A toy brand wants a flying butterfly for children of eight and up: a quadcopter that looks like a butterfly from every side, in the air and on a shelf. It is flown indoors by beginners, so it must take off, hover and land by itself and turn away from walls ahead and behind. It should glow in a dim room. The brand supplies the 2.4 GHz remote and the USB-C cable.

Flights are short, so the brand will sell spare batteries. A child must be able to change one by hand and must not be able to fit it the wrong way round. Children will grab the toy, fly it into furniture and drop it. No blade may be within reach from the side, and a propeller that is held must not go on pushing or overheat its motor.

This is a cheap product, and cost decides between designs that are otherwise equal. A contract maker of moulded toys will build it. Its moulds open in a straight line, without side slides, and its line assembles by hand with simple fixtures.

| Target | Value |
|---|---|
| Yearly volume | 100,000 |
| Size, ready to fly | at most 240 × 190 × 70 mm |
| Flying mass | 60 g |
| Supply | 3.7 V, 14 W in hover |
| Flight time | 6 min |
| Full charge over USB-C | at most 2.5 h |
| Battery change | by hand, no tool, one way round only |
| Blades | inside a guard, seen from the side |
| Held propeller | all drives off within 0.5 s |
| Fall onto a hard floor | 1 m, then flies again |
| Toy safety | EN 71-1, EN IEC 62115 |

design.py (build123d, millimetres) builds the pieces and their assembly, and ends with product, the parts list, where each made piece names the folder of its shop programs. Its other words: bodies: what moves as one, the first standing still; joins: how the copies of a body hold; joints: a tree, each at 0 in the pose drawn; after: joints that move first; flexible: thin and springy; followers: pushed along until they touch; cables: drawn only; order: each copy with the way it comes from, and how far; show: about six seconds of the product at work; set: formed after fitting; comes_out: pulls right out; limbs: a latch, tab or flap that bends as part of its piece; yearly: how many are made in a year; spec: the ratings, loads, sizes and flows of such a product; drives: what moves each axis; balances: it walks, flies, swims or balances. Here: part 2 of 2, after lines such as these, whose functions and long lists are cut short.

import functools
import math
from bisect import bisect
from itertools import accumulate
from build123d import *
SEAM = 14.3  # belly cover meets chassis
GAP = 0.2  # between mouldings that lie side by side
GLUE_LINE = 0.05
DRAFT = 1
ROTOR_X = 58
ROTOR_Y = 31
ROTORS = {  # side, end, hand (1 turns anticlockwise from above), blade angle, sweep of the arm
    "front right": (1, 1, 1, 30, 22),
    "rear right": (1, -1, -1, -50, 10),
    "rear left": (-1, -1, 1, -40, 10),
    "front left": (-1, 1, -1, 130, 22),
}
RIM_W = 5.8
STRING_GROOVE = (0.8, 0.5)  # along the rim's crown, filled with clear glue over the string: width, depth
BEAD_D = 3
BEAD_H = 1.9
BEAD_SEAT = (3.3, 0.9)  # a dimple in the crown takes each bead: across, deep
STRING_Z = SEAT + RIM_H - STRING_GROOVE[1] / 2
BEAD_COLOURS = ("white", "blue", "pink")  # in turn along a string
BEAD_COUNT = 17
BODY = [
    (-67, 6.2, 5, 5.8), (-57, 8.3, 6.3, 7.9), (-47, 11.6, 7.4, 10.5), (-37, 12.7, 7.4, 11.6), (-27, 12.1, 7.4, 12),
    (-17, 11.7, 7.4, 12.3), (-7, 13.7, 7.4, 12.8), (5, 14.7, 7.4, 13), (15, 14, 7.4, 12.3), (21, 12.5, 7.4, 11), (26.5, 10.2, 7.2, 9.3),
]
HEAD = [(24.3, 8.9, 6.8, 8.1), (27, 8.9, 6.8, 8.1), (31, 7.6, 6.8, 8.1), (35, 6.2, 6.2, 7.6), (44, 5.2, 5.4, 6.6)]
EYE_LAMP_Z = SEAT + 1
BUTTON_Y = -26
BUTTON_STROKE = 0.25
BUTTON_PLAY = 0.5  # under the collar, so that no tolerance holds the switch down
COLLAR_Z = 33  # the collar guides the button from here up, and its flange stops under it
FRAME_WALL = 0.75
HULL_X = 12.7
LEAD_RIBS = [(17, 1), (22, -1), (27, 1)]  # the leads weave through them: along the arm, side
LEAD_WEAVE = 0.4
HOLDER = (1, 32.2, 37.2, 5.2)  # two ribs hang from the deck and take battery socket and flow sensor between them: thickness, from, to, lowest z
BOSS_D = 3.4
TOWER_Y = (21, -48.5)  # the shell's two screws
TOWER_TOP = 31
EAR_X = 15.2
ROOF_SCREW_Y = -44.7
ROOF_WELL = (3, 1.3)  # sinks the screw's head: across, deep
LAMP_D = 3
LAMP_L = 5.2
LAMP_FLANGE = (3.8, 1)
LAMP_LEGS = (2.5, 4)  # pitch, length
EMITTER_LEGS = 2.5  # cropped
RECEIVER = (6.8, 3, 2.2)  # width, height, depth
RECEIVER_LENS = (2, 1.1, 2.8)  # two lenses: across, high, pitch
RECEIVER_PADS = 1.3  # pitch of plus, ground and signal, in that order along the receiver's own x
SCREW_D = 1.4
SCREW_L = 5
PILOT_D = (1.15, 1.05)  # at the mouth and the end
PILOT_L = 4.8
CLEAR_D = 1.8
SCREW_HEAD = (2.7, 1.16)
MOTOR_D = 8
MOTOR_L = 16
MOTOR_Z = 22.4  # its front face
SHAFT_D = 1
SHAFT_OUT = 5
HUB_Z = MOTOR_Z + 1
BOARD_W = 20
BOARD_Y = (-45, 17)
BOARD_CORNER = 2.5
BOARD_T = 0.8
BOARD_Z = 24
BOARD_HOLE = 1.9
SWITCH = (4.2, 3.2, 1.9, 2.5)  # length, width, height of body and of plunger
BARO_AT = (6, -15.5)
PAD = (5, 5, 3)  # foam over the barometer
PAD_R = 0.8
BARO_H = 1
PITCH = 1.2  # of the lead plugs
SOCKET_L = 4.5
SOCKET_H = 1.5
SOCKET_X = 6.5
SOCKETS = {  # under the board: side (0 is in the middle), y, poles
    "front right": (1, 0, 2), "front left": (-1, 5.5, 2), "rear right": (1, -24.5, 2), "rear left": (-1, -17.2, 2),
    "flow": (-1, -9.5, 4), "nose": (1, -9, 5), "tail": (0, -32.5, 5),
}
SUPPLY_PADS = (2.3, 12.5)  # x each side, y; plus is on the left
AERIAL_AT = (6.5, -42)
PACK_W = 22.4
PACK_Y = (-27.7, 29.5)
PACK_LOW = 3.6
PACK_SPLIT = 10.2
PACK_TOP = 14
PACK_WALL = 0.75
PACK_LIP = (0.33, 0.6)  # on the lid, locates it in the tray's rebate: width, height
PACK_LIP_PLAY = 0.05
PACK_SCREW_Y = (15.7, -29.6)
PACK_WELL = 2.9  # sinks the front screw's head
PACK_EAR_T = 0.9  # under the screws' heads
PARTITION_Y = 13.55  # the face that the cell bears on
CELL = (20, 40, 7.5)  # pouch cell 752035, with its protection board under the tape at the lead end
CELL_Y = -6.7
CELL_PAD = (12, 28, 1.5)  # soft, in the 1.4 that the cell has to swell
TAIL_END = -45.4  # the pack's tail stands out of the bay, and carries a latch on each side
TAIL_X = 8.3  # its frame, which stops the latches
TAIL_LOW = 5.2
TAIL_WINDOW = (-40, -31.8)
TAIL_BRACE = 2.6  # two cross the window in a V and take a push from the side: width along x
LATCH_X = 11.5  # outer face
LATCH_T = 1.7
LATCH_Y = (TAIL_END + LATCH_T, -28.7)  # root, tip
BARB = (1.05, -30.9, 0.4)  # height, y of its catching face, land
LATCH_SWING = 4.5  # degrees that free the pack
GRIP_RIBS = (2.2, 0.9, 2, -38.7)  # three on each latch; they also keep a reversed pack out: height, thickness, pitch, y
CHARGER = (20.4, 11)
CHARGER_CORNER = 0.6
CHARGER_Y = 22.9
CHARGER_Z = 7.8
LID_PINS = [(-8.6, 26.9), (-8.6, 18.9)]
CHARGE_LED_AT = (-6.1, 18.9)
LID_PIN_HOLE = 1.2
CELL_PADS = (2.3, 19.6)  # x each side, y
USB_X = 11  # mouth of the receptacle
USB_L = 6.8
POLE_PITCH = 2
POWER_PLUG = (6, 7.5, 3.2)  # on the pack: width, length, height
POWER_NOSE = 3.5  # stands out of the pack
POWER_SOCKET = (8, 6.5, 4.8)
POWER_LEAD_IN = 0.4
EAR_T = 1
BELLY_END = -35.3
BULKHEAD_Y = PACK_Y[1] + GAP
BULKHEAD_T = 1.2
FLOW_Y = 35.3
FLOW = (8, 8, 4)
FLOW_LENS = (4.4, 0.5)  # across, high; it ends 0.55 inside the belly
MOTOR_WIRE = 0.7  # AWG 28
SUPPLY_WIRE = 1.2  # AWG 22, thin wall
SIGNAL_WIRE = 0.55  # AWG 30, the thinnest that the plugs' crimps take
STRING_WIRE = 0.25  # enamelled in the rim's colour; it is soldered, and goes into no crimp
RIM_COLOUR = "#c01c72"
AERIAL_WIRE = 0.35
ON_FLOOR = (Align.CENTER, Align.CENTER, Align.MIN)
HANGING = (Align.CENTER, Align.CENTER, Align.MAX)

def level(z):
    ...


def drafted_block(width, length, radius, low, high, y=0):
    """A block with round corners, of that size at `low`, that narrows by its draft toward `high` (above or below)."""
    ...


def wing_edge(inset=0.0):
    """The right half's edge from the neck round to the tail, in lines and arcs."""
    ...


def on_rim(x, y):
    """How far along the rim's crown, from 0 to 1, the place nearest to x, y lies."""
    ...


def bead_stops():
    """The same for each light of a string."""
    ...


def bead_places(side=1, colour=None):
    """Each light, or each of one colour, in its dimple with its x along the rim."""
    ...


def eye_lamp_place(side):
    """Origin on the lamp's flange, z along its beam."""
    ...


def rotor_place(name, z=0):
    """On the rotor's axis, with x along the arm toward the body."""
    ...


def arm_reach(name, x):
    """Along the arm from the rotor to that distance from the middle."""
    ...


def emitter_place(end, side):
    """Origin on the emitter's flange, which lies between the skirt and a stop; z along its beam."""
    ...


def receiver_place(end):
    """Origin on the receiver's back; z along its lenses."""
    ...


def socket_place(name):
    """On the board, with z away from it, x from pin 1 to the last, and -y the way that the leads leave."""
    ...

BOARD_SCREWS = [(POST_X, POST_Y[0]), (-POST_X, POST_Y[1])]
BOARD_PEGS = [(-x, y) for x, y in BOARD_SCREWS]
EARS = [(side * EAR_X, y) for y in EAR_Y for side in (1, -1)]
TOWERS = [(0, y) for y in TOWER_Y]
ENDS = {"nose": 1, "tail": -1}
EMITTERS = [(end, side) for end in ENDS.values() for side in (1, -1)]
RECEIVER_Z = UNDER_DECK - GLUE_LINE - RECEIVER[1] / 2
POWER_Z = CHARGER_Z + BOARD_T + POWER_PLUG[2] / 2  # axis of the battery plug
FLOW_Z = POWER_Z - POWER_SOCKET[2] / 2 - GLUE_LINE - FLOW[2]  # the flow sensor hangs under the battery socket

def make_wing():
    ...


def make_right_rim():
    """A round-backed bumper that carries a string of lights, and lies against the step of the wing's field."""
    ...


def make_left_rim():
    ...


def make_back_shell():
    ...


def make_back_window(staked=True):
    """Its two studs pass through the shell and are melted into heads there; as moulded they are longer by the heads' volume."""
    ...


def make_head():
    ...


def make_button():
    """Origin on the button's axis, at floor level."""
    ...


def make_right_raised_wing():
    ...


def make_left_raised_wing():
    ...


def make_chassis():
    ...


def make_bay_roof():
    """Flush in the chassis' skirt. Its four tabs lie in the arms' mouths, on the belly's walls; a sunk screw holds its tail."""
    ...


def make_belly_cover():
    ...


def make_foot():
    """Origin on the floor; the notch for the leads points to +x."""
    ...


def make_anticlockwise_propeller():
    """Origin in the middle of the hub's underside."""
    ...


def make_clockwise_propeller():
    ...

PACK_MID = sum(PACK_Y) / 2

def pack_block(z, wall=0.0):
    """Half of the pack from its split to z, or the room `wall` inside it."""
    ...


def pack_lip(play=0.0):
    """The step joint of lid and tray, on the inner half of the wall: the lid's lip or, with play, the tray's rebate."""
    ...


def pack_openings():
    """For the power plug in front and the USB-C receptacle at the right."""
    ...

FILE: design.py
def pack_tail():
    """A frame with a latch on each side, as on a buckle: finger and thumb pinch the ribs, which draws the barbs in, and pull."""
    root, tip = LATCH_Y
    high, catch, land = BARB
    rib_h, rib_t, rib_pitch, rib_y = GRIP_RIBS
    wall, inner = PACK_Y[0] + PACK_WALL / 2, LATCH_X - LATCH_T
    with BuildPart() as tail:
        with BuildSketch(level(PACK_SPLIT)):
            Polygon((0, TAIL_END), (LATCH_X - 0.8, TAIL_END), (LATCH_X, TAIL_END + 0.8), (LATCH_X, catch), (LATCH_X + high, catch), (LATCH_X + high, catch + land),
                    (LATCH_X, tip), (inner, tip), (inner, root + 0.4), (inner - 0.4, root), (TAIL_X + 0.4, root), (TAIL_X, root + 0.4), (TAIL_X, wall),
                    (TAIL_X - PACK_WALL - 0.1, wall), (TAIL_X - PACK_WALL - 0.1, root), (0, root), align=None)
            with Locations((LATCH_X + rib_h, rib_y)):
                with GridLocations(1, rib_pitch, 1, 3):
                    RectangleRounded(rib_h + LATCH_T / 2, rib_t, 0.3, align=(Align.MAX, Align.CENTER))
            mirror(about=Plane.YZ)
        extrude(amount=TAIL_LOW - PACK_SPLIT, taper=DRAFT * 0.6)
        with BuildSketch(level(PACK_SPLIT)):  # plates stiffen the frame at both ends
            for start, end in ((root, TAIL_WINDOW[0]), (TAIL_WINDOW[1], wall)):
                with Locations((0, (start + end) / 2)):
                    Rectangle(2 * TAIL_X - PACK_WALL, end - start + 0.2)
            (rear, front), corner = TAIL_WINDOW, TAIL_X - PACK_WALL / 2
            brace = Polygon((corner - TAIL_BRACE, rear), (corner, rear), (TAIL_BRACE / 2, front), (-TAIL_BRACE / 2, front), align=None)
            mirror(brace, Plane.YZ)
        extrude(amount=-PACK_WALL)
    return tail.part


def partition(root, edge):
    """Half of the flat wall between the cell and the charging board, from inside the floor or roof to its edge."""
    with BuildPart() as wall:
        add(drafted_block(PACK_W, PACK_WALL + 0.1, 0.2, root, edge, PARTITION_Y + PACK_WALL / 2))
        add(pack_block(PACK_LOW if root < PACK_SPLIT else PACK_TOP, PACK_WALL / 2), mode=Mode.INTERSECT)
    return wall.part


def make_pack_tray():
    floor = PACK_LOW + PACK_WALL
    with BuildPart() as tray:
        add(pack_block(PACK_LOW))
        add(pack_tail())
        add(pack_block(PACK_LOW, PACK_WALL), mode=Mode.SUBTRACT)
        with BuildPart():
            add(partition(PACK_LOW, PACK_SPLIT - PACK_LIP[1] - GAP))
            with Locations((0, PARTITION_Y, CHARGER_Z - SUPPLY_WIRE - GAP)):  # notch for the cell's leads
                Box(2 * CELL_PADS[0] + SUPPLY_WIRE + 4 * GAP, 3, PACK_SPLIT, align=ON_FLOOR, mode=Mode.SUBTRACT)
        add(pack_lip(PACK_LIP_PLAY), mode=Mode.SUBTRACT)
        for side in (1, -1):  # the charging board lies on two ribs
            add(Pos(side * 7, 0) * drafted_block(0.85, CHARGER[1] + 1, 0.2, PACK_LOW + PACK_WALL / 2, CHARGER_Z, CHARGER_Y + 0.2))
        with Locations((0, PACK_SCREW_Y[0], PACK_SPLIT)):
            Cone(BOSS_D / 2 - 0.1, BOSS_D / 2 - 0.2, PACK_SPLIT - floor, align=HANGING)
        with Locations((0, PACK_SCREW_Y[1], PACK_SPLIT)):
            Cone(BOSS_D / 2 - 0.3, BOSS_D / 2 - 0.2, PILOT_L + PACK_WALL, align=HANGING)
        with Locations(*[(0, y, PACK_SPLIT) for y in PACK_SCREW_Y]):
            Cone(PILOT_D[1] / 2, PILOT_D[0] / 2, PILOT_L, align=HANGING, mode=Mode.SUBTRACT)
        add(pack_openings(), mode=Mode.SUBTRACT)
    return tray.part


def pack_well():
    """Sinks the front screw's head into the lid."""
    with BuildPart() as well:
        with Locations((0, PACK_SCREW_Y[0], PACK_TOP)):
            Cone(PACK_WELL / 2, PACK_WELL / 2 + 0.05, PACK_TOP - PACK_SPLIT - PACK_EAR_T, align=HANGING)
    return well.part


def make_pack_lid():
    with BuildPart() as lid:
        add(pack_block(PACK_TOP))
        with BuildSketch(level(PACK_SPLIT)):  # ear for the rear screw
            with Locations((0, PACK_SCREW_Y[1] + 1)):
                RectangleRounded(2 * BOSS_D, BOSS_D + 2.4, 1.5)
        extrude(amount=PACK_EAR_T)
        add(pack_block(PACK_TOP, PACK_WALL), mode=Mode.SUBTRACT)
        add(pack_lip())
        add(partition(PACK_TOP, PACK_SPLIT + GAP))
        with Locations((0, PACK_SCREW_Y[0], PACK_SPLIT)):
            Cone(PACK_WELL / 2 + 0.65, PACK_WELL / 2 + 0.7, PACK_TOP - PACK_WALL / 2 - PACK_SPLIT, align=ON_FLOOR)
        add(pack_well(), mode=Mode.SUBTRACT)
        with Locations(*[(0, y, PACK_SPLIT) for y in PACK_SCREW_Y]):
            Cylinder(CLEAR_D / 2, PACK_EAR_T, align=ON_FLOOR, mode=Mode.SUBTRACT)
        for x, y in LID_PINS:  # hold the charging board down, and locate it by pins in its holes
            with Locations((x, y, CHARGER_Z + BOARD_T)):
                Cone(0.9, 1, PACK_TOP - PACK_WALL / 2 - CHARGER_Z - BOARD_T, align=ON_FLOOR)
                Cone(0.45, 0.55, BOARD_T, align=HANGING)
        with Locations((*CHARGE_LED_AT, PACK_TOP)):
            Cylinder(0.6, PACK_WALL, align=HANGING, mode=Mode.SUBTRACT)
        with BuildSketch(level(PACK_TOP)):  # vents over the charger
            with Locations((-3.5, CHARGER_Y + 1)):
                with GridLocations(2.4, 1, 3, 1):
                    SlotOverall(6, 1.2, rotation=90)
        extrude(amount=-PACK_WALL, mode=Mode.SUBTRACT)
        add(pack_openings(), mode=Mode.SUBTRACT)
    return lid.part


def make_flight_board():
    """Origin under the rotor centre, on the board's underside."""
    with BuildPart() as board:
        with BuildSketch():
            with Locations((0, sum(BOARD_Y) / 2)):
                Rectangle(BOARD_W, BOARD_Y[1] - BOARD_Y[0])
            chamfer(vertices(), BOARD_CORNER)
            with Locations(*BOARD_SCREWS, *BOARD_PEGS):
                Circle(BOARD_HOLE / 2, mode=Mode.SUBTRACT)
        extrude(amount=BOARD_T)
    return board.part


def make_charging_board():
    with BuildPart() as board:
        with BuildSketch():
            Rectangle(*CHARGER)
            chamfer(vertices(), CHARGER_CORNER)
            with Locations(*[(x, y - CHARGER_Y) for x, y in LID_PINS]):
                Circle(LID_PIN_HOLE / 2, mode=Mode.SUBTRACT)
        extrude(amount=BOARD_T)
    return board.part


def foam_pad(width, length, thickness):
    with BuildPart() as pad:
        with BuildSketch():
            RectangleRounded(width, length, PAD_R)
        extrude(amount=thickness)
    return pad.part


def make_barometer_pad():
    return foam_pad(*PAD)


def make_cell_pad():
    return foam_pad(*CELL_PAD)


def make_motor_can():
    """The front face lies on z = 0."""
    with BuildPart() as can:
        Cylinder(MOTOR_D / 2, MOTOR_L, align=HANGING)
        fillet(can.edges().group_by(Axis.Z)[-1], 0.3)
        Cylinder(1.5, 0.5, align=ON_FLOOR)  # nose of the front bush
        with Locations((0, 0, -MOTOR_L)):
            Cylinder(MOTOR_D / 2 - 0.5, 0.4, align=ON_FLOOR, mode=Mode.SUBTRACT)  # the brush cap lies inside the rim
        with Locations((0, 0, 0.5)):
            Cylinder(SHAFT_D / 2 + 0.02, MOTOR_L - 1.5, align=HANGING, mode=Mode.SUBTRACT)
    return can.part


def make_motor_shaft():
    with BuildPart() as shaft:
        with Locations((0, 0, SHAFT_OUT)):
            Cylinder(SHAFT_D / 2, SHAFT_OUT + MOTOR_L - 2.1, align=HANGING)
        chamfer(shaft.edges().group_by(Axis.Z)[-1], 0.1)
    return shaft.part


def make_screw():
    """Pan head with a cross recess; the head bears on z = 0."""
    head_d, head_h = SCREW_HEAD
    with BuildPart() as screw:
        with BuildSketch(Plane.XZ):
            Polygon((0, -SCREW_L), (0.15, -SCREW_L), (SCREW_D / 2, 0.8 * SCREW_D - SCREW_L), (SCREW_D / 2, 0), (head_d / 2, 0), (head_d / 2, head_h), (0, head_h), align=None)
        revolve(axis=Axis.Z)
        fillet(screw.edges().group_by(Axis.Z)[-1], 0.5)
        with BuildSketch(level(head_h)):
            Rectangle(1.4, 0.35)
            Rectangle(0.35, 1.4)
        extrude(amount=-0.7, mode=Mode.SUBTRACT)
    return screw.part


def make_bead():
    """A chip LED in a drop of resin; the string's wires run through it along x."""
    with BuildPart() as bead:
        Cylinder(BEAD_D / 2, BEAD_H, align=ON_FLOOR)
        fillet(bead.edges().group_by(Axis.Z)[-1], 0.9)
        Box(BEAD_D, STRING_GROOVE[0], BEAD_SEAT[1], align=ON_FLOOR, mode=Mode.SUBTRACT)
    return bead.part


def make_lamp(legs):
    """The flange stands on z = 0."""
    with BuildPart() as lamp:
        Cylinder(LAMP_FLANGE[0] / 2, LAMP_FLANGE[1], align=ON_FLOOR)
        Cylinder(LAMP_D / 2, LAMP_L, align=ON_FLOOR)
        fillet(lamp.edges().group_by(Axis.Z)[-1], LAMP_D / 2 - 0.1)
        with GridLocations(LAMP_LEGS[0], 1, 2, 1):
            Box(0.5, 0.5, legs, align=HANGING)
    return lamp.part


def make_switch():
    with BuildPart() as switch:
        Box(*SWITCH[:3], align=ON_FLOOR)
        with GridLocations(SWITCH[0], 2.15, 2, 2):
            Box(0.4, 0.55, 0.6, align=ON_FLOOR)  # terminals
        with Locations((0, 0, SWITCH[2])):
            Cylinder(1.05, 0.6 + BUTTON_STROKE, align=HANGING, mode=Mode.SUBTRACT)
    return switch.part


def make_switch_plunger():
    with BuildPart() as plunger:
        with Locations((0, 0, SWITCH[2] - 0.6)):
            Cylinder(1, SWITCH[3] - SWITCH[2] + 0.6, align=ON_FLOOR)
    return plunger.part


def make_barometer():
    with BuildPart() as chip:
        Box(2.5, 2, BARO_H, align=ON_FLOOR)
        with Locations((0.6, 0.4, BARO_H)):
            Cylinder(0.15, 0.3, align=HANGING, mode=Mode.SUBTRACT)  # vent
    return chip.part


PLUG_MOUTH = -2.5  # the leads leave socket and plug at this y
PLUG_Z = 0.9  # and this height over the board


def plug_body(poles, tight=0.0):
    """A plug's outline, with the two ribs that key it and take the pull of the leads."""
    width = (poles - 1) * PITCH + 1.6 + tight
    with BuildSketch() as body:
        with Locations((0, PLUG_MOUTH)):
            Rectangle(width, SOCKET_L - 0.6, align=(Align.CENTER, Align.MIN))
        with Locations((0, 0.6)):
            Rectangle(width + 0.6, 0.8)
    return body.sketch


def make_socket(poles):
    with BuildPart() as socket:
        with Locations((0, PLUG_MOUTH, 0)):
            Box((poles - 1) * PITCH + 3, SOCKET_L, SOCKET_H - 0.1, align=(Align.CENTER, Align.MIN, Align.MIN))
        extrude(level(0.3) * plug_body(poles), SOCKET_H, mode=Mode.SUBTRACT)
    return socket.part


def make_plug(poles):
    with BuildPart() as plug:
        extrude(level(0.3) * plug_body(poles, 0.04), SOCKET_H - 0.3)
        with Locations((0, 0.2, SOCKET_H)):
            with GridLocations(PITCH, 1, poles, 1):
                Box(0.5, 1.4, 0.2, align=HANGING, mode=Mode.SUBTRACT)  # windows of the crimps' lances
    return plug.part


def make_cell():
    with BuildPart() as cell:
        Box(*CELL, align=ON_FLOOR)
        fillet(cell.edges().filter_by(Axis.Y), 2)
        chamfer(cell.faces().sort_by(Axis.Y)[0].edges(), 0.5)
    return cell.part


def make_usb_receptacle():
    """USB-C receptacle, 8.94 x 3.26; its mouth lies on x = 0 and faces +x."""
    with BuildPart() as receptacle:
        with BuildSketch(Plane.YZ):
            with Locations((0, 3.26 / 2)):
                RectangleRounded(8.94, 3.26, 1.3)
        extrude(amount=-USB_L)
        with BuildSketch(Plane.YZ):
            with Locations((0, 3.26 / 2)):
                SlotOverall(8.34, 2.56)
                Rectangle(6.69, 0.7, mode=Mode.SUBTRACT)  # tongue
        extrude(amount=-6.2, mode=Mode.SUBTRACT)
    return receptacle.part


def power_section(play=0.0):
    """The battery plug's face; two cut corners key it."""
    with BuildSketch(Plane.XZ) as face:
        Rectangle(POWER_PLUG[0] + 2 * play, POWER_PLUG[2] + 2 * play)
        chamfer(vertices().group_by(Axis.Y)[-1], 0.8)
    return face.sketch


def make_power_plug():
    """On the pack, with sunk contacts. Origin in the middle of its tip, which points to +y."""
    with BuildPart() as plug:
        extrude(power_section(), POWER_PLUG[1], dir=(0, -1, 0))
        chamfer(plug.faces().sort_by(Axis.Y)[-1].edges(), POWER_LEAD_IN)
        with BuildSketch(Plane.XZ):
            with GridLocations(POLE_PITCH, 1, 2, 1):
                Circle(0.5)
        extrude(amount=4, mode=Mode.SUBTRACT)
    return plug.part


def make_power_socket():
    """In the bay, with two pins. Origin in the middle of its mouth, which faces -y."""
    with BuildPart() as socket:
        Box(*POWER_SOCKET, align=(Align.CENTER, Align.MIN, Align.CENTER))
        with Locations((0, BULKHEAD_T + GLUE_LINE, 0)):  # flange behind the bulkhead
            Box(POWER_SOCKET[0] + 1.6, 0.8, POWER_SOCKET[2], align=(Align.CENTER, Align.MIN, Align.CENTER))
        extrude(power_section(0.1), POWER_NOSE, dir=(0, 1, 0), mode=Mode.SUBTRACT)
        chamfer(socket.faces().sort_by(Axis.Y)[0].inner_wires()[0].edges(), POWER_LEAD_IN)
        with BuildSketch(Plane.XZ.offset(-POWER_NOSE)):
            with GridLocations(POLE_PITCH, 1, 2, 1):
                Circle(0.5)
        extrude(amount=POWER_NOSE - 0.5)
    return socket.part


def make_flow_module():
    """The lens looks down from z = 0."""
    with BuildPart() as module:
        Box(*FLOW, align=ON_FLOOR)
        Cylinder(FLOW_LENS[0] / 2, FLOW_LENS[1], align=HANGING)
        with Locations((0, 0, -FLOW_LENS[1])):
            Cone(1.4, 0.6, 0.6, align=ON_FLOOR, mode=Mode.SUBTRACT)
    return module.part


def make_receiver():
    """Its back lies on z = 0, and its two lenses look along +z."""
    lens_d, lens_h, lens_pitch = RECEIVER_LENS
    with BuildPart() as receiver:
        Box(*RECEIVER, align=ON_FLOOR)
        with GridLocations(lens_pitch, 1, 2, 1):
            Cylinder(lens_d / 2, RECEIVER[2] + lens_h, align=ON_FLOOR)
        fillet(receiver.edges().group_by(Axis.Z)[-1], lens_d / 2 - 0.1)
    return receiver.part


def bent(points, radius):
    """Places and directions along straight runs through the points, with rounded corners."""
    points = [Vector(p) for p in points]
    ways = [(b - a).normalized() for a, b in zip(points, points[1:])]
    path = [(points[0], ways[0])]
    for corner, a, b in zip(points[1:], ways, ways[1:]):
        back = radius * math.tan(math.radians(a.get_angle(b)) / 2)
        middle = corner + (b - a).normalized() * (math.hypot(back, radius) - radius)
        path += [(corner - a * back, a), (middle, (a + b).normalized()), (corner + b * back, b)]
    path.append((points[-1], ways[-1]))
    return [path[0], *(here for before, here in zip(path, path[1:]) if (here[0] - before[0]).length > 0.2)]


def threaded(points):
    """Places and directions of a smooth curve through the points."""
    points = [Vector(p) for p in points]
    ways = [(b - a).normalized() for a, b in zip(points, points[1:])]
    return [(p, (a + b).normalized()) for p, a, b in zip(points, ways[:1] + ways, ways + ways[-1:])]


def cable(path, d, colour, body="frame"):
    return {"d": d, "finish": f"{colour} plastic", "through": [[body, tuple(p), tuple(way)] for p, way in path]}


def strands(path, across, offsets):
    """Paths beside a path, each at an offset across it and square to that; `across` holds at its start."""
    side, last, sides = Vector(across), path[0][1], []
    for _, way in path:
        side, last = (side - (last + way) * (side.dot(way) / (1 + last.dot(way)))).normalized(), way
        sides.append(side)
    return [[(p + s * u + way.cross(s) * v, way) for (p, way), s in zip(path, sides)] for u, v in offsets]


def pair(path, d, across):
    """Plus and minus side by side; `across` points from the one to the other at the start."""
    return strands(path, across, [(-0.575 * d, 0), (0.575 * d, 0)])


def contact(name, pin, poles):
    """Where the wire of that pin, counted from 0, leaves its plug, and its direction. Each contact takes one wire."""
    place = socket_place(name)
    return (place * Pos((pin - (poles - 1) / 2) * PITCH, PLUG_MOUTH, PLUG_Z)).position, -Plane(place).y_dir


def bunch(name, points):
    """The wires of a plug under the board: they gather, drop through the hatch and run along the points."""
    poles = SOCKETS[name][2]
    ring = 0.53 * SIGNAL_WIRE / math.sin(math.pi / poles)
    x, y, _ = (socket_place(name) * Pos(0, PLUG_MOUTH - RISER)).position
    path = bent([(x, y, BUNCH_Z + 2.6), (x, y, BUNCH_Z), *points], 4.2 * SIGNAL_WIRE)
    turns = [math.pi * (1 + (-1) ** k * 2 * ((k + 1) // 2) / poles) for k in range(poles)]
    wires = strands(path, Plane(socket_place(name)).x_dir, [(ring * math.cos(t), ring * math.sin(t)) for t in turns])
    return [[contact(name, pin, poles), *wire] for pin, wire in enumerate(wires)]


def leg(place, side, length):
    return (place * Pos(side * LAMP_LEGS[0] / 2, 0, -length)).position


# All leads under the board lie between the bay roof and the deck
RUN_Z = 16  # motors
BUNCH_Z = 17.3  # sensors
SUPPLY_Z = 15.7
RISER = 2.9  # they drop so far from their plugs' mouths
LANE_X = 5.3  # and pass the cross beams here


def motor_leads(name):
    """Pin 1 of every socket is plus, and takes the red lead of a clockwise motor or the white one of an anticlockwise motor."""
    (side, y, _), place = SOCKETS[name], rotor_place(name)
    cap, slit, turn = MOTOR_Z - MOTOR_L + 0.4, MOTOR_D / 2 + 0.45, 3 * MOTOR_WIRE
    in_arm = [(slit - 2 * turn, 0, cap), (slit - 2 * turn, 0, cap - turn), (slit, 0, cap - turn), (slit, 0, RUN_Z),
              *((along, -way * LEAD_WEAVE, RUN_Z) for along, way in LEAD_RIBS), (LEAD_RIBS[-1][0] + 5, 0, RUN_Z), (arm_reach(name, HULL_X), 0, RUN_Z)]
    from_arm = [(place * Pos(p)).position for p in in_arm[::-1]]
    mouth, plug_z = SOCKET_X + PLUG_MOUTH, BOARD_Z - PLUG_Z
    drop = [(side * mouth, y, plug_z), (side * (mouth - RISER), y, plug_z), (side * (mouth - RISER), y, RUN_Z)]
    lane = [(side * LANE_X, y, RUN_Z), (side * LANE_X, from_arm[0].Y, RUN_Z)] if abs(from_arm[0].Y - y) > 2 * turn else [(side * LANE_X, y, RUN_Z)]
    wires = pair(bent(drop + lane + from_arm, turn), MOTOR_WIRE, Plane(socket_place(name)).x_dir)
    return [cable(wire, MOTOR_WIRE, colour) for wire, colour in zip(wires, ("red", "blue") if ROTORS[name][2] < 0 else ("white", "black"))]


def forward(side, y):
    """A bunch's way from beside its riser at y to the nose, clear of the front tower's screw and between the holder's ribs."""
    return [(side * LANE_X, y + 5, BUNCH_Z), (side * LANE_X, TOWER_Y[0] + 3, BUNCH_Z), (side * 0.85, BULKHEAD_Y + 1, BUNCH_Z)]


def obstacle_leads(name):
    """Five wires to the nose or tail: an emitter's minus, plus, ground, signal, the other emitter's minus.
    Plus is soldered on from one emitter's inner leg to the other's, and from there to the receiver."""
    end = ENDS[name]
    inner, outer = ({side: leg(emitter_place(end, side), way * side * end, EMITTER_LEGS) for side in (1, -1)} for way in (-1, 1))
    pads = [(receiver_place(end) * Pos(k * RECEIVER_PADS, 0)).position for k in (-1, 0, 1)]
    if end > 0:
        trunk = bunch(name, [*forward(1, SOCKETS[name][1]), (0.85, HOLDER[2] - 2, BUNCH_Z)])
        to_leg = {side: [(side * 2.6 + 0.4, HOLDER[2] + 0.6, BUNCH_Z)] for side in (1, -1)}
        to_plus, to_pads, to_receiver = [(1.8, HOLDER[2] + 0.8, BUNCH_Z - 0.4)], [[], []], [(-2, inner[-1].Y + 0.4, RECEIVER_Z)]
    else:
        trunk = bunch(name, [(0, ROOF_SCREW_Y + 4.2, BUNCH_Z)])
        trunk[0], trunk[1], trunk[4] = trunk[0][:2], trunk[1][:4], trunk[4][:2]
        to_leg = {side: [(side * 2.6, outer[side].Y + 1.2, BUNCH_Z)] for side in (1, -1)}
        to_plus = [(-0.4, inner[-1].Y + 2.1, BUNCH_Z - 1), (-2.6, inner[-1].Y + 0.9, BUNCH_Z - 1.3)]
        to_pads = [[(-2.5, ROOF_SCREW_Y, z), (-2.3, TOWER_Y[1] - 0.6, z), (pad.X - 0.3, pad.Y + 0.9, RECEIVER_Z)] for z, pad in zip((BUNCH_Z + 0.4, BUNCH_Z - 0.4), pads[1:])]
        to_receiver = [(3, ROOF_SCREW_Y, BUNCH_Z), (2.4, TOWER_Y[1] - 0.6, BUNCH_Z)]
    ends = [[*to_leg[1], outer[1]], [*to_plus, inner[end]], [*to_pads[0], pads[1]], [*to_pads[1], pads[2]], [*to_leg[-1], outer[-1]]]
    wires = [wire + threaded([wire[-1][0], *points])[1:] for wire, points in zip(trunk, ends)]
    wires += [threaded([inner[end], inner[-end]]), threaded([inner[-end], *to_receiver, pads[0]])]
    return [cable(wire, SIGNAL_WIRE, colour) for wire, colour in zip(wires, ("grey", "red", "black", "yellow", "grey", "red", "red"))]


def flow_leads():
    y = FLOW_Y + FLOW[1] / 2 - 1
    wires = bunch("flow", [*forward(-1, SOCKETS["flow"][1]), (-0.85, y, BUNCH_Z), (-0.85, y, FLOW_Z + FLOW[2])])
    return [cable(wire, SIGNAL_WIRE, colour) for wire, colour in zip(wires, ("red", "black", "yellow", "green"))]


def light_leads(side):
    """A pair from the plug to an eye's legs. The string of that side is soldered to the same legs, and runs through the shell's notch and its beads."""
    crown, lamp, colours = wing_edge(RIM_W / 2), eye_lamp_place(side), ("red", "black")
    legs = [(leg(lamp, way, LAMP_LEGS[1]), Plane(lamp).z_dir) for way in (1, -1)]
    to_eye = pair(threaded([(side * 3.6, TOWER_Y[0] - 5, EYE_LAMP_Z), (side * 3.8, TOWER_Y[0] + 1.5, EYE_LAMP_Z), (side * 2.9, HEAD[1][0], EYE_LAMP_Z)]), SIGNAL_WIRE, (-1, 0, 0))
    leads = [cable([contact("lights", 1 - side + k, 4), *wire, legs[k]], SIGNAL_WIRE, colours[k]) for k, wire in enumerate(to_eye)]
    stops = [on_rim(BODY[-2][1] - 2, BODY[-2][0] - 1), *bead_stops()]
    spans = [[a + (b - a) * k / 6 for k in range(7)] for a, b in zip(stops, stops[1:])]
    string = [[(Vector(side * (crown @ t).X, (crown @ t).Y, STRING_Z), Vector(side * (crown % t).X, (crown % t).Y, 0)) for t in span] for span in spans]
    string[0][:0] = [(Vector(side * 5.2, HEAD[1][0], EYE_LAMP_Z), Vector(0, -1, 0)), (Vector(side * 5.8, TOWER_Y[0], STRING_Z - 1), Vector(0, -1, 0)),
                     (Vector(side * 7.8, TOWER_Y[0] - 2.6, STRING_Z), Vector(side, 0, 0))]
    for n, span in enumerate(string):
        for k, wire in enumerate(pair(span, STRING_WIRE, span[0][1].cross(Vector(0, 0, 1)))):
            leads.append(cable(wire if n else [(legs[k][0], -legs[k][1]), *wire], STRING_WIRE, RIM_COLOUR))
    return leads


def supply_leads():
    """From the cell to the charging board, and from the bay's socket to the flight board."""
    leads, y, top, turn = [], BULKHEAD_Y + POWER_SOCKET[1] - 0.8, POWER_Z + POWER_SOCKET[2] / 2, 3 * SUPPLY_WIRE
    for side, colour in ((-1, "red"), (1, "black")):
        x = side * SUPPLY_PADS[0]
        points = [(x, y, top), (x, y, top + turn + 0.5), (x, BULKHEAD_Y - 1, SUPPLY_Z), (x, SUPPLY_PADS[1], SUPPLY_Z), (x, SUPPLY_PADS[1], BOARD_Z)]
        tab = [(side * CELL_PADS[0], CELL_Y + CELL[1] / 2, CHARGER_Z - SUPPLY_WIRE / 2), (side * CELL_PADS[0], CELL_PADS[1], CHARGER_Z - SUPPLY_WIRE / 2)]
        leads += [cable(bent(points, turn), SUPPLY_WIRE, colour), cable(threaded(tab), SUPPLY_WIRE, colour, "pack")]
    return leads


def aerial():
    """A quarter wave of 31 mm. It stands up from the board and lies in the abdomen, away from cell and motor leads."""
    x, y, top = *AERIAL_AT, BOARD_Z + BOARD_T
    points = [(x, y, top), (x, y, top + 4.5), (4, y - 6, top + 4.5), (3.5, y - 17, top + 4.5), (-3.5, y - 17, top + 4.5), (-4, y - 12, top + 4.5)]
    return cable(bent(points, 1.6), AERIAL_WIRE, "white")


if __name__ == "__main__":
    can, shaft, foot, bead, lamp = make_motor_can(), make_motor_shaft(), make_foot(), make_bead(), make_lamp(LAMP_LEGS[1])
    propellers = {1: make_anticlockwise_propeller(), -1: make_clockwise_propeller()}
    screw, emitter, receiver = make_screw(), make_lamp(EMITTER_LEGS), make_receiver()
    sockets, plugs = ({poles: make(poles) for poles in (2, 4, 5)} for make in (make_socket, make_plug))
    board_top = BOARD_Z + BOARD_T
    rotors = {name: Location((side * ROTOR_X, end * ROTOR_Y, 0), (0, 0, angle)) for name, (side, end, _, angle, _) in ROTORS.items()}
    assembly = Compound(children=[
        Location() * make_chassis(),  # Chassis-1
        Location() * make_wing(),  # Wing-1
        Location() * make_right_rim(),  # Right rim-1
        Location() * make_left_rim(),  # Left rim-1
        *[place * bead for side in (1, -1) for place in bead_places(side, "white")],  # White LED
        *[place * bead for side in (1, -1) for place in bead_places(side, "blue")],  # Blue LED
        *[place * bead for side in (1, -1) for place in bead_places(side, "pink")],  # Pink LED
        Location() * make_right_raised_wing(),  # Right raised wing-1
        Location() * make_left_raised_wing(),  # Left raised wing-1
        Location() * make_back_shell(),  # Back shell-1
        Location() * make_back_window(),  # Back window-1
        Location() * make_head(),  # Head-1
        *[eye_lamp_place(side) * lamp for side in (1, -1)],  # Eye LED
        Pos(0, BUTTON_Y, 0) * make_button(),  # Button-1
        *[rotor_place(name, MOTOR_Z) * can for name in ROTORS if ROTORS[name][2] > 0],  # Anticlockwise motor
        *[rotor_place(name, MOTOR_Z) * can for name in ROTORS if ROTORS[name][2] < 0],  # Clockwise motor
        *[rotors[name] * Pos(0, 0, MOTOR_Z) * shaft for name in ROTORS if ROTORS[name][2] > 0],  # Anticlockwise motor shaft
        *[rotors[name] * Pos(0, 0, MOTOR_Z) * shaft for name in ROTORS if ROTORS[name][2] < 0],  # Clockwise motor shaft
        *[rotors[name] * Pos(0, 0, HUB_Z) * propellers[1] for name in ROTORS if ROTORS[name][2] > 0],  # Anticlockwise propeller
        *[rotors[name] * Pos(0, 0, HUB_Z) * propellers[-1] for name in ROTORS if ROTORS[name][2] < 0],  # Clockwise propeller
        *[rotor_place(name) * foot for name in ROTORS],  # Foot
        Pos(0, 0, BOARD_Z) * make_flight_board(),  # Flight board-1
        Pos(0, BUTTON_Y, board_top) * make_switch(),  # Switch-1
        Pos(0, BUTTON_Y, board_top) * make_switch_plunger(),  # Switch plunger-1
        Pos(*BARO_AT, board_top) * make_barometer(),  # Barometer-1
        Pos(*BARO_AT, board_top + BARO_H) * make_barometer_pad(),  # Barometer pad-1
        *[socket_place(name) * sockets[2] for name in ROTORS],  # Motor socket
        *[socket_place(name) * plugs[2] for name in ROTORS],  # Motor plug
        *[socket_place(name) * sockets[4] for name in ("flow", "lights")],  # Four-pole socket
        *[socket_place(name) * plugs[4] for name in ("flow", "lights")],  # Four-pole plug
        *[socket_place(name) * sockets[5] for name in ENDS],  # Five-pole socket
        *[socket_place(name) * plugs[5] for name in ENDS],  # Five-pole plug
        *[emitter_place(*spot) * emitter for spot in EMITTERS],  # Infrared emitter
        *[receiver_place(end) * receiver for end in ENDS.values()],  # Infrared receiver
        Location() * make_bay_roof(),  # Bay roof-1
        Location() * make_belly_cover(),  # Belly cover-1
        Pos(0, FLOW_Y, FLOW_Z) * make_flow_module(),  # Flow sensor-1
        Pos(0, BULKHEAD_Y, POWER_Z) * make_power_socket(),  # Battery socket-1
        *[Pos(x, y, board_top) * screw for x, y in BOARD_SCREWS],  # Screw
        *[Location((x, y, SEAM - EAR_T), (180, 0, 0)) * screw for x, y in EARS],  # Screw
        *[Location((x, y, TOWER_TOP - FRAME_WALL), (180, 0, 0)) * screw for x, y in TOWERS],  # Screw
        Location((0, ROOF_SCREW_Y, SEAM + ROOF_WELL[1]), (180, 0, 0)) * screw,  # Screw
        *[Pos(0, y, PACK_SPLIT + PACK_EAR_T) * screw for y in PACK_SCREW_Y],  # Screw
        Location() * make_pack_tray(),  # Pack tray-1
        Location() * make_pack_lid(),  # Pack lid-1
        Pos(0, CELL_Y, PACK_LOW + PACK_WALL) * make_cell(),  # Cell-1
        Pos(0, CELL_Y, PACK_LOW + PACK_WALL + CELL[2]) * make_cell_pad(),  # Cell pad-1
        Pos(0, CHARGER_Y, CHARGER_Z) * make_charging_board(),  # Charging board-1
        Pos(USB_X, CHARGER_Y, CHARGER_Z + BOARD_T) * make_usb_receptacle(),  # USB receptacle-1
        Pos(0, PACK_Y[1] + POWER_NOSE, POWER_Z) * make_power_plug(),  # Battery plug-1
    ])


def copies(name, first, last):
    return [f"{name}-{k}" for k in range(first, last + 1)]


def put(names, way, travel):
    return {"put": names, "from": way, "travel": travel}


UP, DOWN, BACK = [0, 0, 1], [0, 0, -1], [0, -1, 0]
MOTOR = "coreless motor 8 x 16, shaft 1, 3.7 V, 52000 rpm, 0.5 ohm, 6.6 W"
HANDS = {"Anticlockwise": f"{MOTOR}, anticlockwise, white lead on plus", "Clockwise": f"{MOTOR}, clockwise, red lead on plus"}
TACT_SWITCH = "tactile switch 4.2 x 3.2 x 2.5, surface mount, sprung, 1.6 N"
MOTORS, SHAFTS, PROPELLERS = ([f"{hand} {piece}-{k}" for k in (1, 2) for hand in HANDS] for piece in ("motor", "motor shaft", "propeller"))
BEADS_A_SIDE = {f"{colour.title()} LED": len(range(k, BEAD_COUNT, len(BEAD_COLOURS))) for k, colour in enumerate(BEAD_COLOURS)}
STRINGS = {rim: [bead for name, n in BEADS_A_SIDE.items() for bead in copies(name, k * n + 1, k * n + n)] for k, rim in enumerate(("Right rim-1", "Left rim-1"))}
LOWER_SOCKETS = [*copies("Motor socket", 1, 4), "Four-pole socket-1", *copies("Five-pole socket", 1, 2)]
ALL_SOCKETS = [*LOWER_SOCKETS, "Four-pole socket-2"]
OBSTACLE_SENSORS = copies("Infrared emitter", 1, 4) + copies("Infrared receiver", 1, 2)
PACK = ["Pack tray-1", "Pack lid-1", "Cell-1", "Cell pad-1", "Charging board-1", "USB receptacle-1", "Battery plug-1", *copies("Screw", 10, 11)]
LATCHES = {"right latch": 1, "left latch": -1}

# A propeller lifts 24.4 g at 30000 rpm and takes 1.16 mN m. The craft's 63 g hover at 24100 rpm, with 0.75 mN m and 1.2 A a motor; each loses 0.9 W, and its can stays under 70 C.
# Full throttle lifts 123 g on a full cell, 106 g at half charge (31000 rpm, 2 A) and 98 g at 3.6 V: 1.95, 1.7 and 1.55 times the weight.
ROTOR_RPM = 31000
ROTOR_TORQUE = (0.0009, 0.0015)  # for a whole flight, at 1.45 A; at the 2.4 A that the controller allows
POLES = {2: "Motor", 4: "Four-pole", 5: "Five-pole"}


def spin(turns):
    return {name: 360 * turns * rotor[2] for name, rotor in ROTORS.items()}


product = {
    "name": "Butterfly toy quadcopter",
    "yearly": 100000,
    "pieces": {
        "Wing": {"folder": "wing", "material": "foam", "finish": "#2b1232 plastic"},  # expanded polypropylene of 45 g/l, 3.4 g
        "Right rim": {"folder": "right_rim", "material": "foam", "finish": f"{RIM_COLOUR} plastic"},  # EVA foam; it is also the bumper
        "Left rim": {"folder": "left_rim", "material": "foam", "finish": f"{RIM_COLOUR} plastic"},
        "Right raised wing": {"folder": "right_raised_wing", "material": "PET", "finish": "#5b9bd5 plastic", "flexible": True},
        "Left raised wing": {"folder": "left_raised_wing", "material": "PET", "finish": "#5b9bd5 plastic", "flexible": True},
        "Back shell": {"folder": "back_shell", "material": "PP", "finish": "#32173c plastic"},
        "Back window": {"folder": "back_window", "material": "PP", "finish": "#b81c62 plastic", "set": True},  # translucent, over the status lights
        "Head": {"folder": "head", "material": "ABS", "finish": "#e0204f plastic"},  # translucent
        "Button": {"folder": "button", "material": "ABS", "finish": "#b81c62 plastic"},
        "Chassis": {"folder": "chassis", "material": "PA6", "finish": "#262024 plastic"},
        "Bay roof": {"folder": "bay_roof", "material": "PP", "finish": "#262024 plastic"},
        "Belly cover": {"folder": "belly_cover", "material": "PP", "finish": "#262024 plastic"},
        "Anticlockwise propeller": {"folder": "anticlockwise_propeller", "material": "PP", "finish": "#c3d438 plastic"},
        "Clockwise propeller": {"folder": "clockwise_propeller", "material": "PP", "finish": "#c3d438 plastic"},
        "Foot": {"folder": "foot", "material": "TPE", "finish": "#d8446e plastic"},
        "Pack tray": {"folder": "pack_tray", "material": "PP", "finish": "#32173c plastic"},
        "Pack lid": {"folder": "pack_lid", "material": "PP", "finish": "#32173c plastic"},
        "Flight board": {"folder": "flight_board", "material": "FR4", "finish": "green"},
        "Charging board": {"folder": "charging_board", "material": "FR4", "finish": "green"},
        "Barometer pad": {"folder": "barometer_pad", "material": "foam", "finish": "dark grey plastic"},  # open-cell foam
        "Cell pad": {"folder": "cell_pad", "material": "foam", "finish": "dark grey plastic"},  # open-cell foam
        **{f"{hand} motor": {"bought": name, "material": "steel, nickel plated", "finish": "nickel", "grams": 3.55} for hand, name in HANDS.items()},
        **{f"{hand} motor shaft": {"bought": name, "material": "stainless steel", "finish": "steel", "grams": 0.15} for hand, name in HANDS.items()},
        "Cell": {"bought": "lithium polymer pouch cell 7.5 x 20 x 40, 3.7 V, 450 mAh, 25 C, with protection circuit and thermistor", "material": "cell in aluminium foil", "finish": "aluminium", "grams": 11},
        "White LED": {"bought": "string LED in resin, warm white, 2.9 V 3 mA", "material": "epoxy", "finish": "#fff4d6 plastic", "grams": 0.015},
        "Blue LED": {"bought": "string LED in resin, blue, 2.9 V 3 mA", "material": "epoxy", "finish": "#7a3cff plastic", "grams": 0.015},
        "Pink LED": {"bought": "string LED in resin, pink, 2.9 V 3 mA", "material": "epoxy", "finish": "#ff5a96 plastic", "grams": 0.015},
        "Eye LED": {"bought": "LED 3", "finish": "white plastic", "grams": 0.08},
        "Infrared emitter": {"bought": "infrared LED 3 mm, 940 nm, 50 degree beam, blackened back, 1.3 V 20 mA", "material": "epoxy", "finish": "clear", "grams": 0.08},
        "Infrared receiver": {"bought": "infrared receiver 38 kHz, 110 degree field, open collector, 2.8 V 0.5 mA", "material": "epoxy", "finish": "black plastic", "grams": 0.1},
        "Flow sensor": {"bought": "optical flow sensor module 8 x 8, serial, 2.8 V 12 mA", "material": "ABS", "finish": "black plastic", "grams": 0.4},
        "Switch": {"bought": TACT_SWITCH, "material": "PA6", "finish": "steel", "grams": 0.05},
        "Switch plunger": {"bought": TACT_SWITCH, "material": "PA6", "finish": "black plastic", "grams": 0.01},
        "Barometer": {"bought": "pressure sensor BMP280, 2.8 V", "material": "steel", "finish": "steel", "grams": 0.01},
        **{f"{name} socket": {"bought": f"board socket, {poles} poles at 1.2 mm, 3 A", "material": "PA6", "finish": "black plastic", "grams": 0.015 * poles} for poles, name in POLES.items()},
        **{f"{name} plug": {"bought": f"keyed crimp plug, {poles} poles at 1.2 mm, 3 A", "material": "PA6", "finish": "white plastic", "grams": 0.012 * poles} for poles, name in POLES.items()},
        "USB receptacle": {"bought": "USB-C receptacle, 6 pins, 5 V 3 A", "material": "stainless steel", "finish": "steel", "grams": 0.5},
        "Battery plug": {"bought": "keyed battery plug, 2 poles at 2 mm, 9 A, 15 A peak", "material": "PA6", "finish": "white plastic", "grams": 0.2},
        "Battery socket": {"bought": "keyed battery socket, 2 poles at 2 mm, 9 A, 15 A peak", "material": "PA6", "finish": "white plastic", "grams": 0.3},
        "Screw": {"bought": f"TAPPING {SCREW_D}x{SCREW_L}"},
    },
    "bodies": {
        "frame": ["Chassis-1"],
        **{f"{name} rotor": [shaft, propeller] for name, shaft, propeller in zip(ROTORS, SHAFTS, PROPELLERS)},
        "button": ["Button-1"],
        "plunger": ["Switch plunger-1"],
        "pack": PACK,
    },
    "joins": [
        ["Wing-1", "Chassis-1", "glue"],  # foam glue, on the deck and the arms
        *[[name, "Wing-1", "glue"] for name in [*STRINGS, "Right raised wing-1", "Left raised wing-1", "Head-1", "Eye LED-1", "Eye LED-2"]],
        *[[bead, rim, "glue"] for rim, beads in STRINGS.items() for bead in beads],
        ["Back window-1", "Back shell-1", "stake"],  # with a hot tip, from inside
        *[[name, "Chassis-1", "press"] for name in MOTORS + copies("Foot", 1, 4)],  # the foot also snaps over a ring, and shuts the motor in
        *[[propeller, shaft, "press"] for propeller, shaft in zip(PROPELLERS, SHAFTS)],
        *[[name, "Flight board-1", "solder"] for name in ["Switch-1", "Barometer-1", *ALL_SOCKETS]],
        *[[name.replace("socket", "plug"), name, "press"] for name in ALL_SOCKETS],  # they click in on a friction lock and come out again
        ["Barometer pad-1", "Barometer-1", "glue"],  # its edges are pressed down round the chip and stuck to the board; the vent has no glue
        *[[name, "Chassis-1", "glue"] for name in [*OBSTACLE_SENSORS, "Battery socket-1", "Flow sensor-1"]],
        ["Cell pad-1", "Cell-1", "glue"],  # self-adhesive
        *[[name, "Charging board-1", "solder"] for name in ("USB receptacle-1", "Battery plug-1")],
    ],
    "joints": [
        *[{"name": name, "type": "hinge", "on": "frame", "moves": f"{name} rotor", "at": [side * ROTOR_X, end * ROTOR_Y, MOTOR_Z], "axis": UP} for name, (side, end, *_) in ROTORS.items()],
        {"name": "button", "type": "slide", "on": "frame", "moves": "button", "at": [0, BUTTON_Y, COLLAR_Z], "axis": DOWN, "range": [-BUTTON_PLAY, BUTTON_STROKE]},
        {"name": "plunger", "type": "slide", "on": "frame", "moves": "plunger", "at": [0, BUTTON_Y, BOARD_Z + BOARD_T + SWITCH[2]], "axis": DOWN, "range": [0, BUTTON_STROKE]},
        {"name": "pack", "type": "slide", "on": "frame", "moves": "pack", "at": [0, PACK_MID, PACK_SPLIT], "axis": BACK, "range": [0, PACK_Y[1] + POWER_NOSE - BELLY_END], "comes_out": True,
         "after": {name: LATCH_SWING for name in LATCHES}},
    ],
    "followers": [{"joint": "plunger", "between": ["Switch plunger-1", "Button-1"], "toward": -1}],
    "limbs": [{"name": name, "of": "Pack tray-1", "box": list(zip(sorted((side * (TAIL_X + 0.8), side * EAR_X)), (LATCH_Y[0], LATCH_Y[1] + 0.5), (PACK_LOW, PACK_TOP))),
               "at": [side * (LATCH_X - LATCH_T / 2), LATCH_Y[0], (TAIL_LOW + PACK_SPLIT) / 2], "axis": [0, 0, side], "range": [0, LATCH_SWING]} for name, side in LATCHES.items()],
    "drives": [{"joint": name, "by": [motor, shaft], "rated": ROTOR_TORQUE[0], "peak": ROTOR_TORQUE[1], "speed": 6 * ROTOR_RPM} for name, motor, shaft in zip(ROTORS, MOTORS, SHAFTS)],
    "balances": True,
    # Rails
    #   VBAT  3.7 V from the cell, through the charging board, battery plug and socket and two leads: 3.6 A in hover, 8 to 9 A at full throttle, 9.8 A peak
    #         the cell's own protection board opens on over-charge, under-voltage, short circuit and heat, so it has two leads only
    #   +2V8  2.8 V, 0.3 A from regulator U5 on the flight board: controller, radio, inertial sensor, barometer, flow sensor, receivers, emitters
    #   VBUS  5 V from the USB-C receptacle, which is free once the pack is out; charger U1 on the charging board gives the cell 0.3 A
    # Loads
    #   motors 1 to 4       transistors Q1 to Q4 (5 A) with freewheel diodes (2 A), sockets J1 to J4 with plus on pin 1, a pair in each arm
    #                       shunts R23 to R26 give the controller each motor's current in every pulse: it holds that to 2.4 A (a blocked motor would take 7 A),
    #                       and stops all four when one stays at this limit for 0.3 s with pulses under 70% wide; a free rotor at full throttle is only limited
    #   eyes, rim strings   transistor Q5, socket J5, a pair to each eye and on from its legs to that side's string, 0.1 A in all
    #   obstacle sensors    two emitters and the receiver between them at the nose (J6) and at the tail (J7), five wires each; each emitter shines inside its receiver's field
    #                       transistors Q7 to Q10 fire the emitters in turn, 20 mA in bursts, so that both receivers share one controller input
    #   flow sensor         controller's serial port, socket J8, four wires
    #   aerial              a wire with a free end, on pad J10
    #   button              SW1 carries only the regulator's enable current, 0.1 mA; with the regulator off, pull-down resistors keep motors and lights off
    "cables": [
        *(wire for name in ROTORS for wire in motor_leads(name)),
        *(wire for name in ENDS for wire in obstacle_leads(name)),
        *flow_leads(), *supply_leads(), aerial(), *light_leads(1), *light_leads(-1),
    ],
    "order": [
        {"put": ["Chassis-1"]},
        # The aerial is soldered to the board before it goes in
        {"group": "board", "steps": [
            {"put": ["Flight board-1"]},
            put(LOWER_SOCKETS, DOWN, 5),
            put(["Four-pole socket-2", "Barometer-1"], UP, 5),
            put(["Switch-1", "Switch plunger-1"], UP, 5),
            put(["Barometer pad-1"], UP, 5),
        ]},
        put(["@board"], UP, 15),
        put(copies("Screw", 1, 2), UP, 12),
        *[put([motor, shaft], DOWN, 26) for motor, shaft in zip(MOTORS, SHAFTS)],
        put(copies("Foot", 1, 4), DOWN, 8),
        put(OBSTACLE_SENSORS, DOWN, 16),
        put(["Battery socket-1"], DOWN, 12),  # its leads go up through the board and are soldered from above
        put(["Flow sensor-1"], DOWN, 8),
        put([name.replace("socket", "plug") for name in LOWER_SOCKETS], DOWN, 22),  # the board is still bare above, and lies on a backing block
        {"group": "wing", "steps": [
            {"put": ["Wing-1"]},
            put(["Eye LED-1", "Eye LED-2"], UP, 8),
            put(list(STRINGS), UP, 10),
            *[put(beads, UP, 5) for beads in STRINGS.values()],  # the string is laid in the open groove, bead by bead; its wire has a little slack in each pitch
            put(["Head-1"], UP, 10),
        ]},
        put(["@wing"], UP, 20),
        put(["Four-pole plug-2"], UP, 14),
        {"group": "back", "steps": [{"put": ["Back shell-1"]}, put(["Back window-1"], UP, 8), put(["Button-1"], DOWN, 16)]},
        put(["@back"], UP, 15),
        put(copies("Screw", 7, 8), DOWN, 32),
        put(["Bay roof-1"], DOWN, 16),
        put(["Screw-9"], DOWN, 18),
        put(["Belly cover-1"], DOWN, 18),
        put(copies("Screw", 3, 6), DOWN, 20),
        put(["Right raised wing-1", "Left raised wing-1"], UP, 14),
        *[{"put": [name], "path": [[0, 0, 8], [25 * rotor[0], 0, 0]]} for name, rotor in zip(PROPELLERS, ROTORS.values())],
        {"group": "charger", "steps": [{"put": ["Charging board-1"]}, put(["USB receptacle-1", "Battery plug-1"], UP, 5)]},
        {"group": "pack", "steps": [
            {"put": ["Pack tray-1"]},
            put(["Cell-1"], UP, 10),
            put(["Cell pad-1"], UP, 5),
            put(["@charger"], UP, 8),
            put(["Pack lid-1"], UP, 8),
            put(copies("Screw", 10, 11), UP, 10),
        ]},
        put(["@pack"], BACK, 90),
    ],
    "show": [
        {"move": {"button": BUTTON_STROKE}, "seconds": 0.4},
        {"move": {"button": 0}, "light": True, "seconds": 0.4},
        {"move": spin(2), "light": True, "seconds": 1.4},
        {"move": spin(14), "light": True, "seconds": 3.2, "steady": True},
        {"move": spin(15), "light": True, "seconds": 0.8},
    ],
    "spec": {"size": [213, 167, 60], "grams": 60, "volts": 3.7, "watts": 14, "run_hours": 0.1},
}
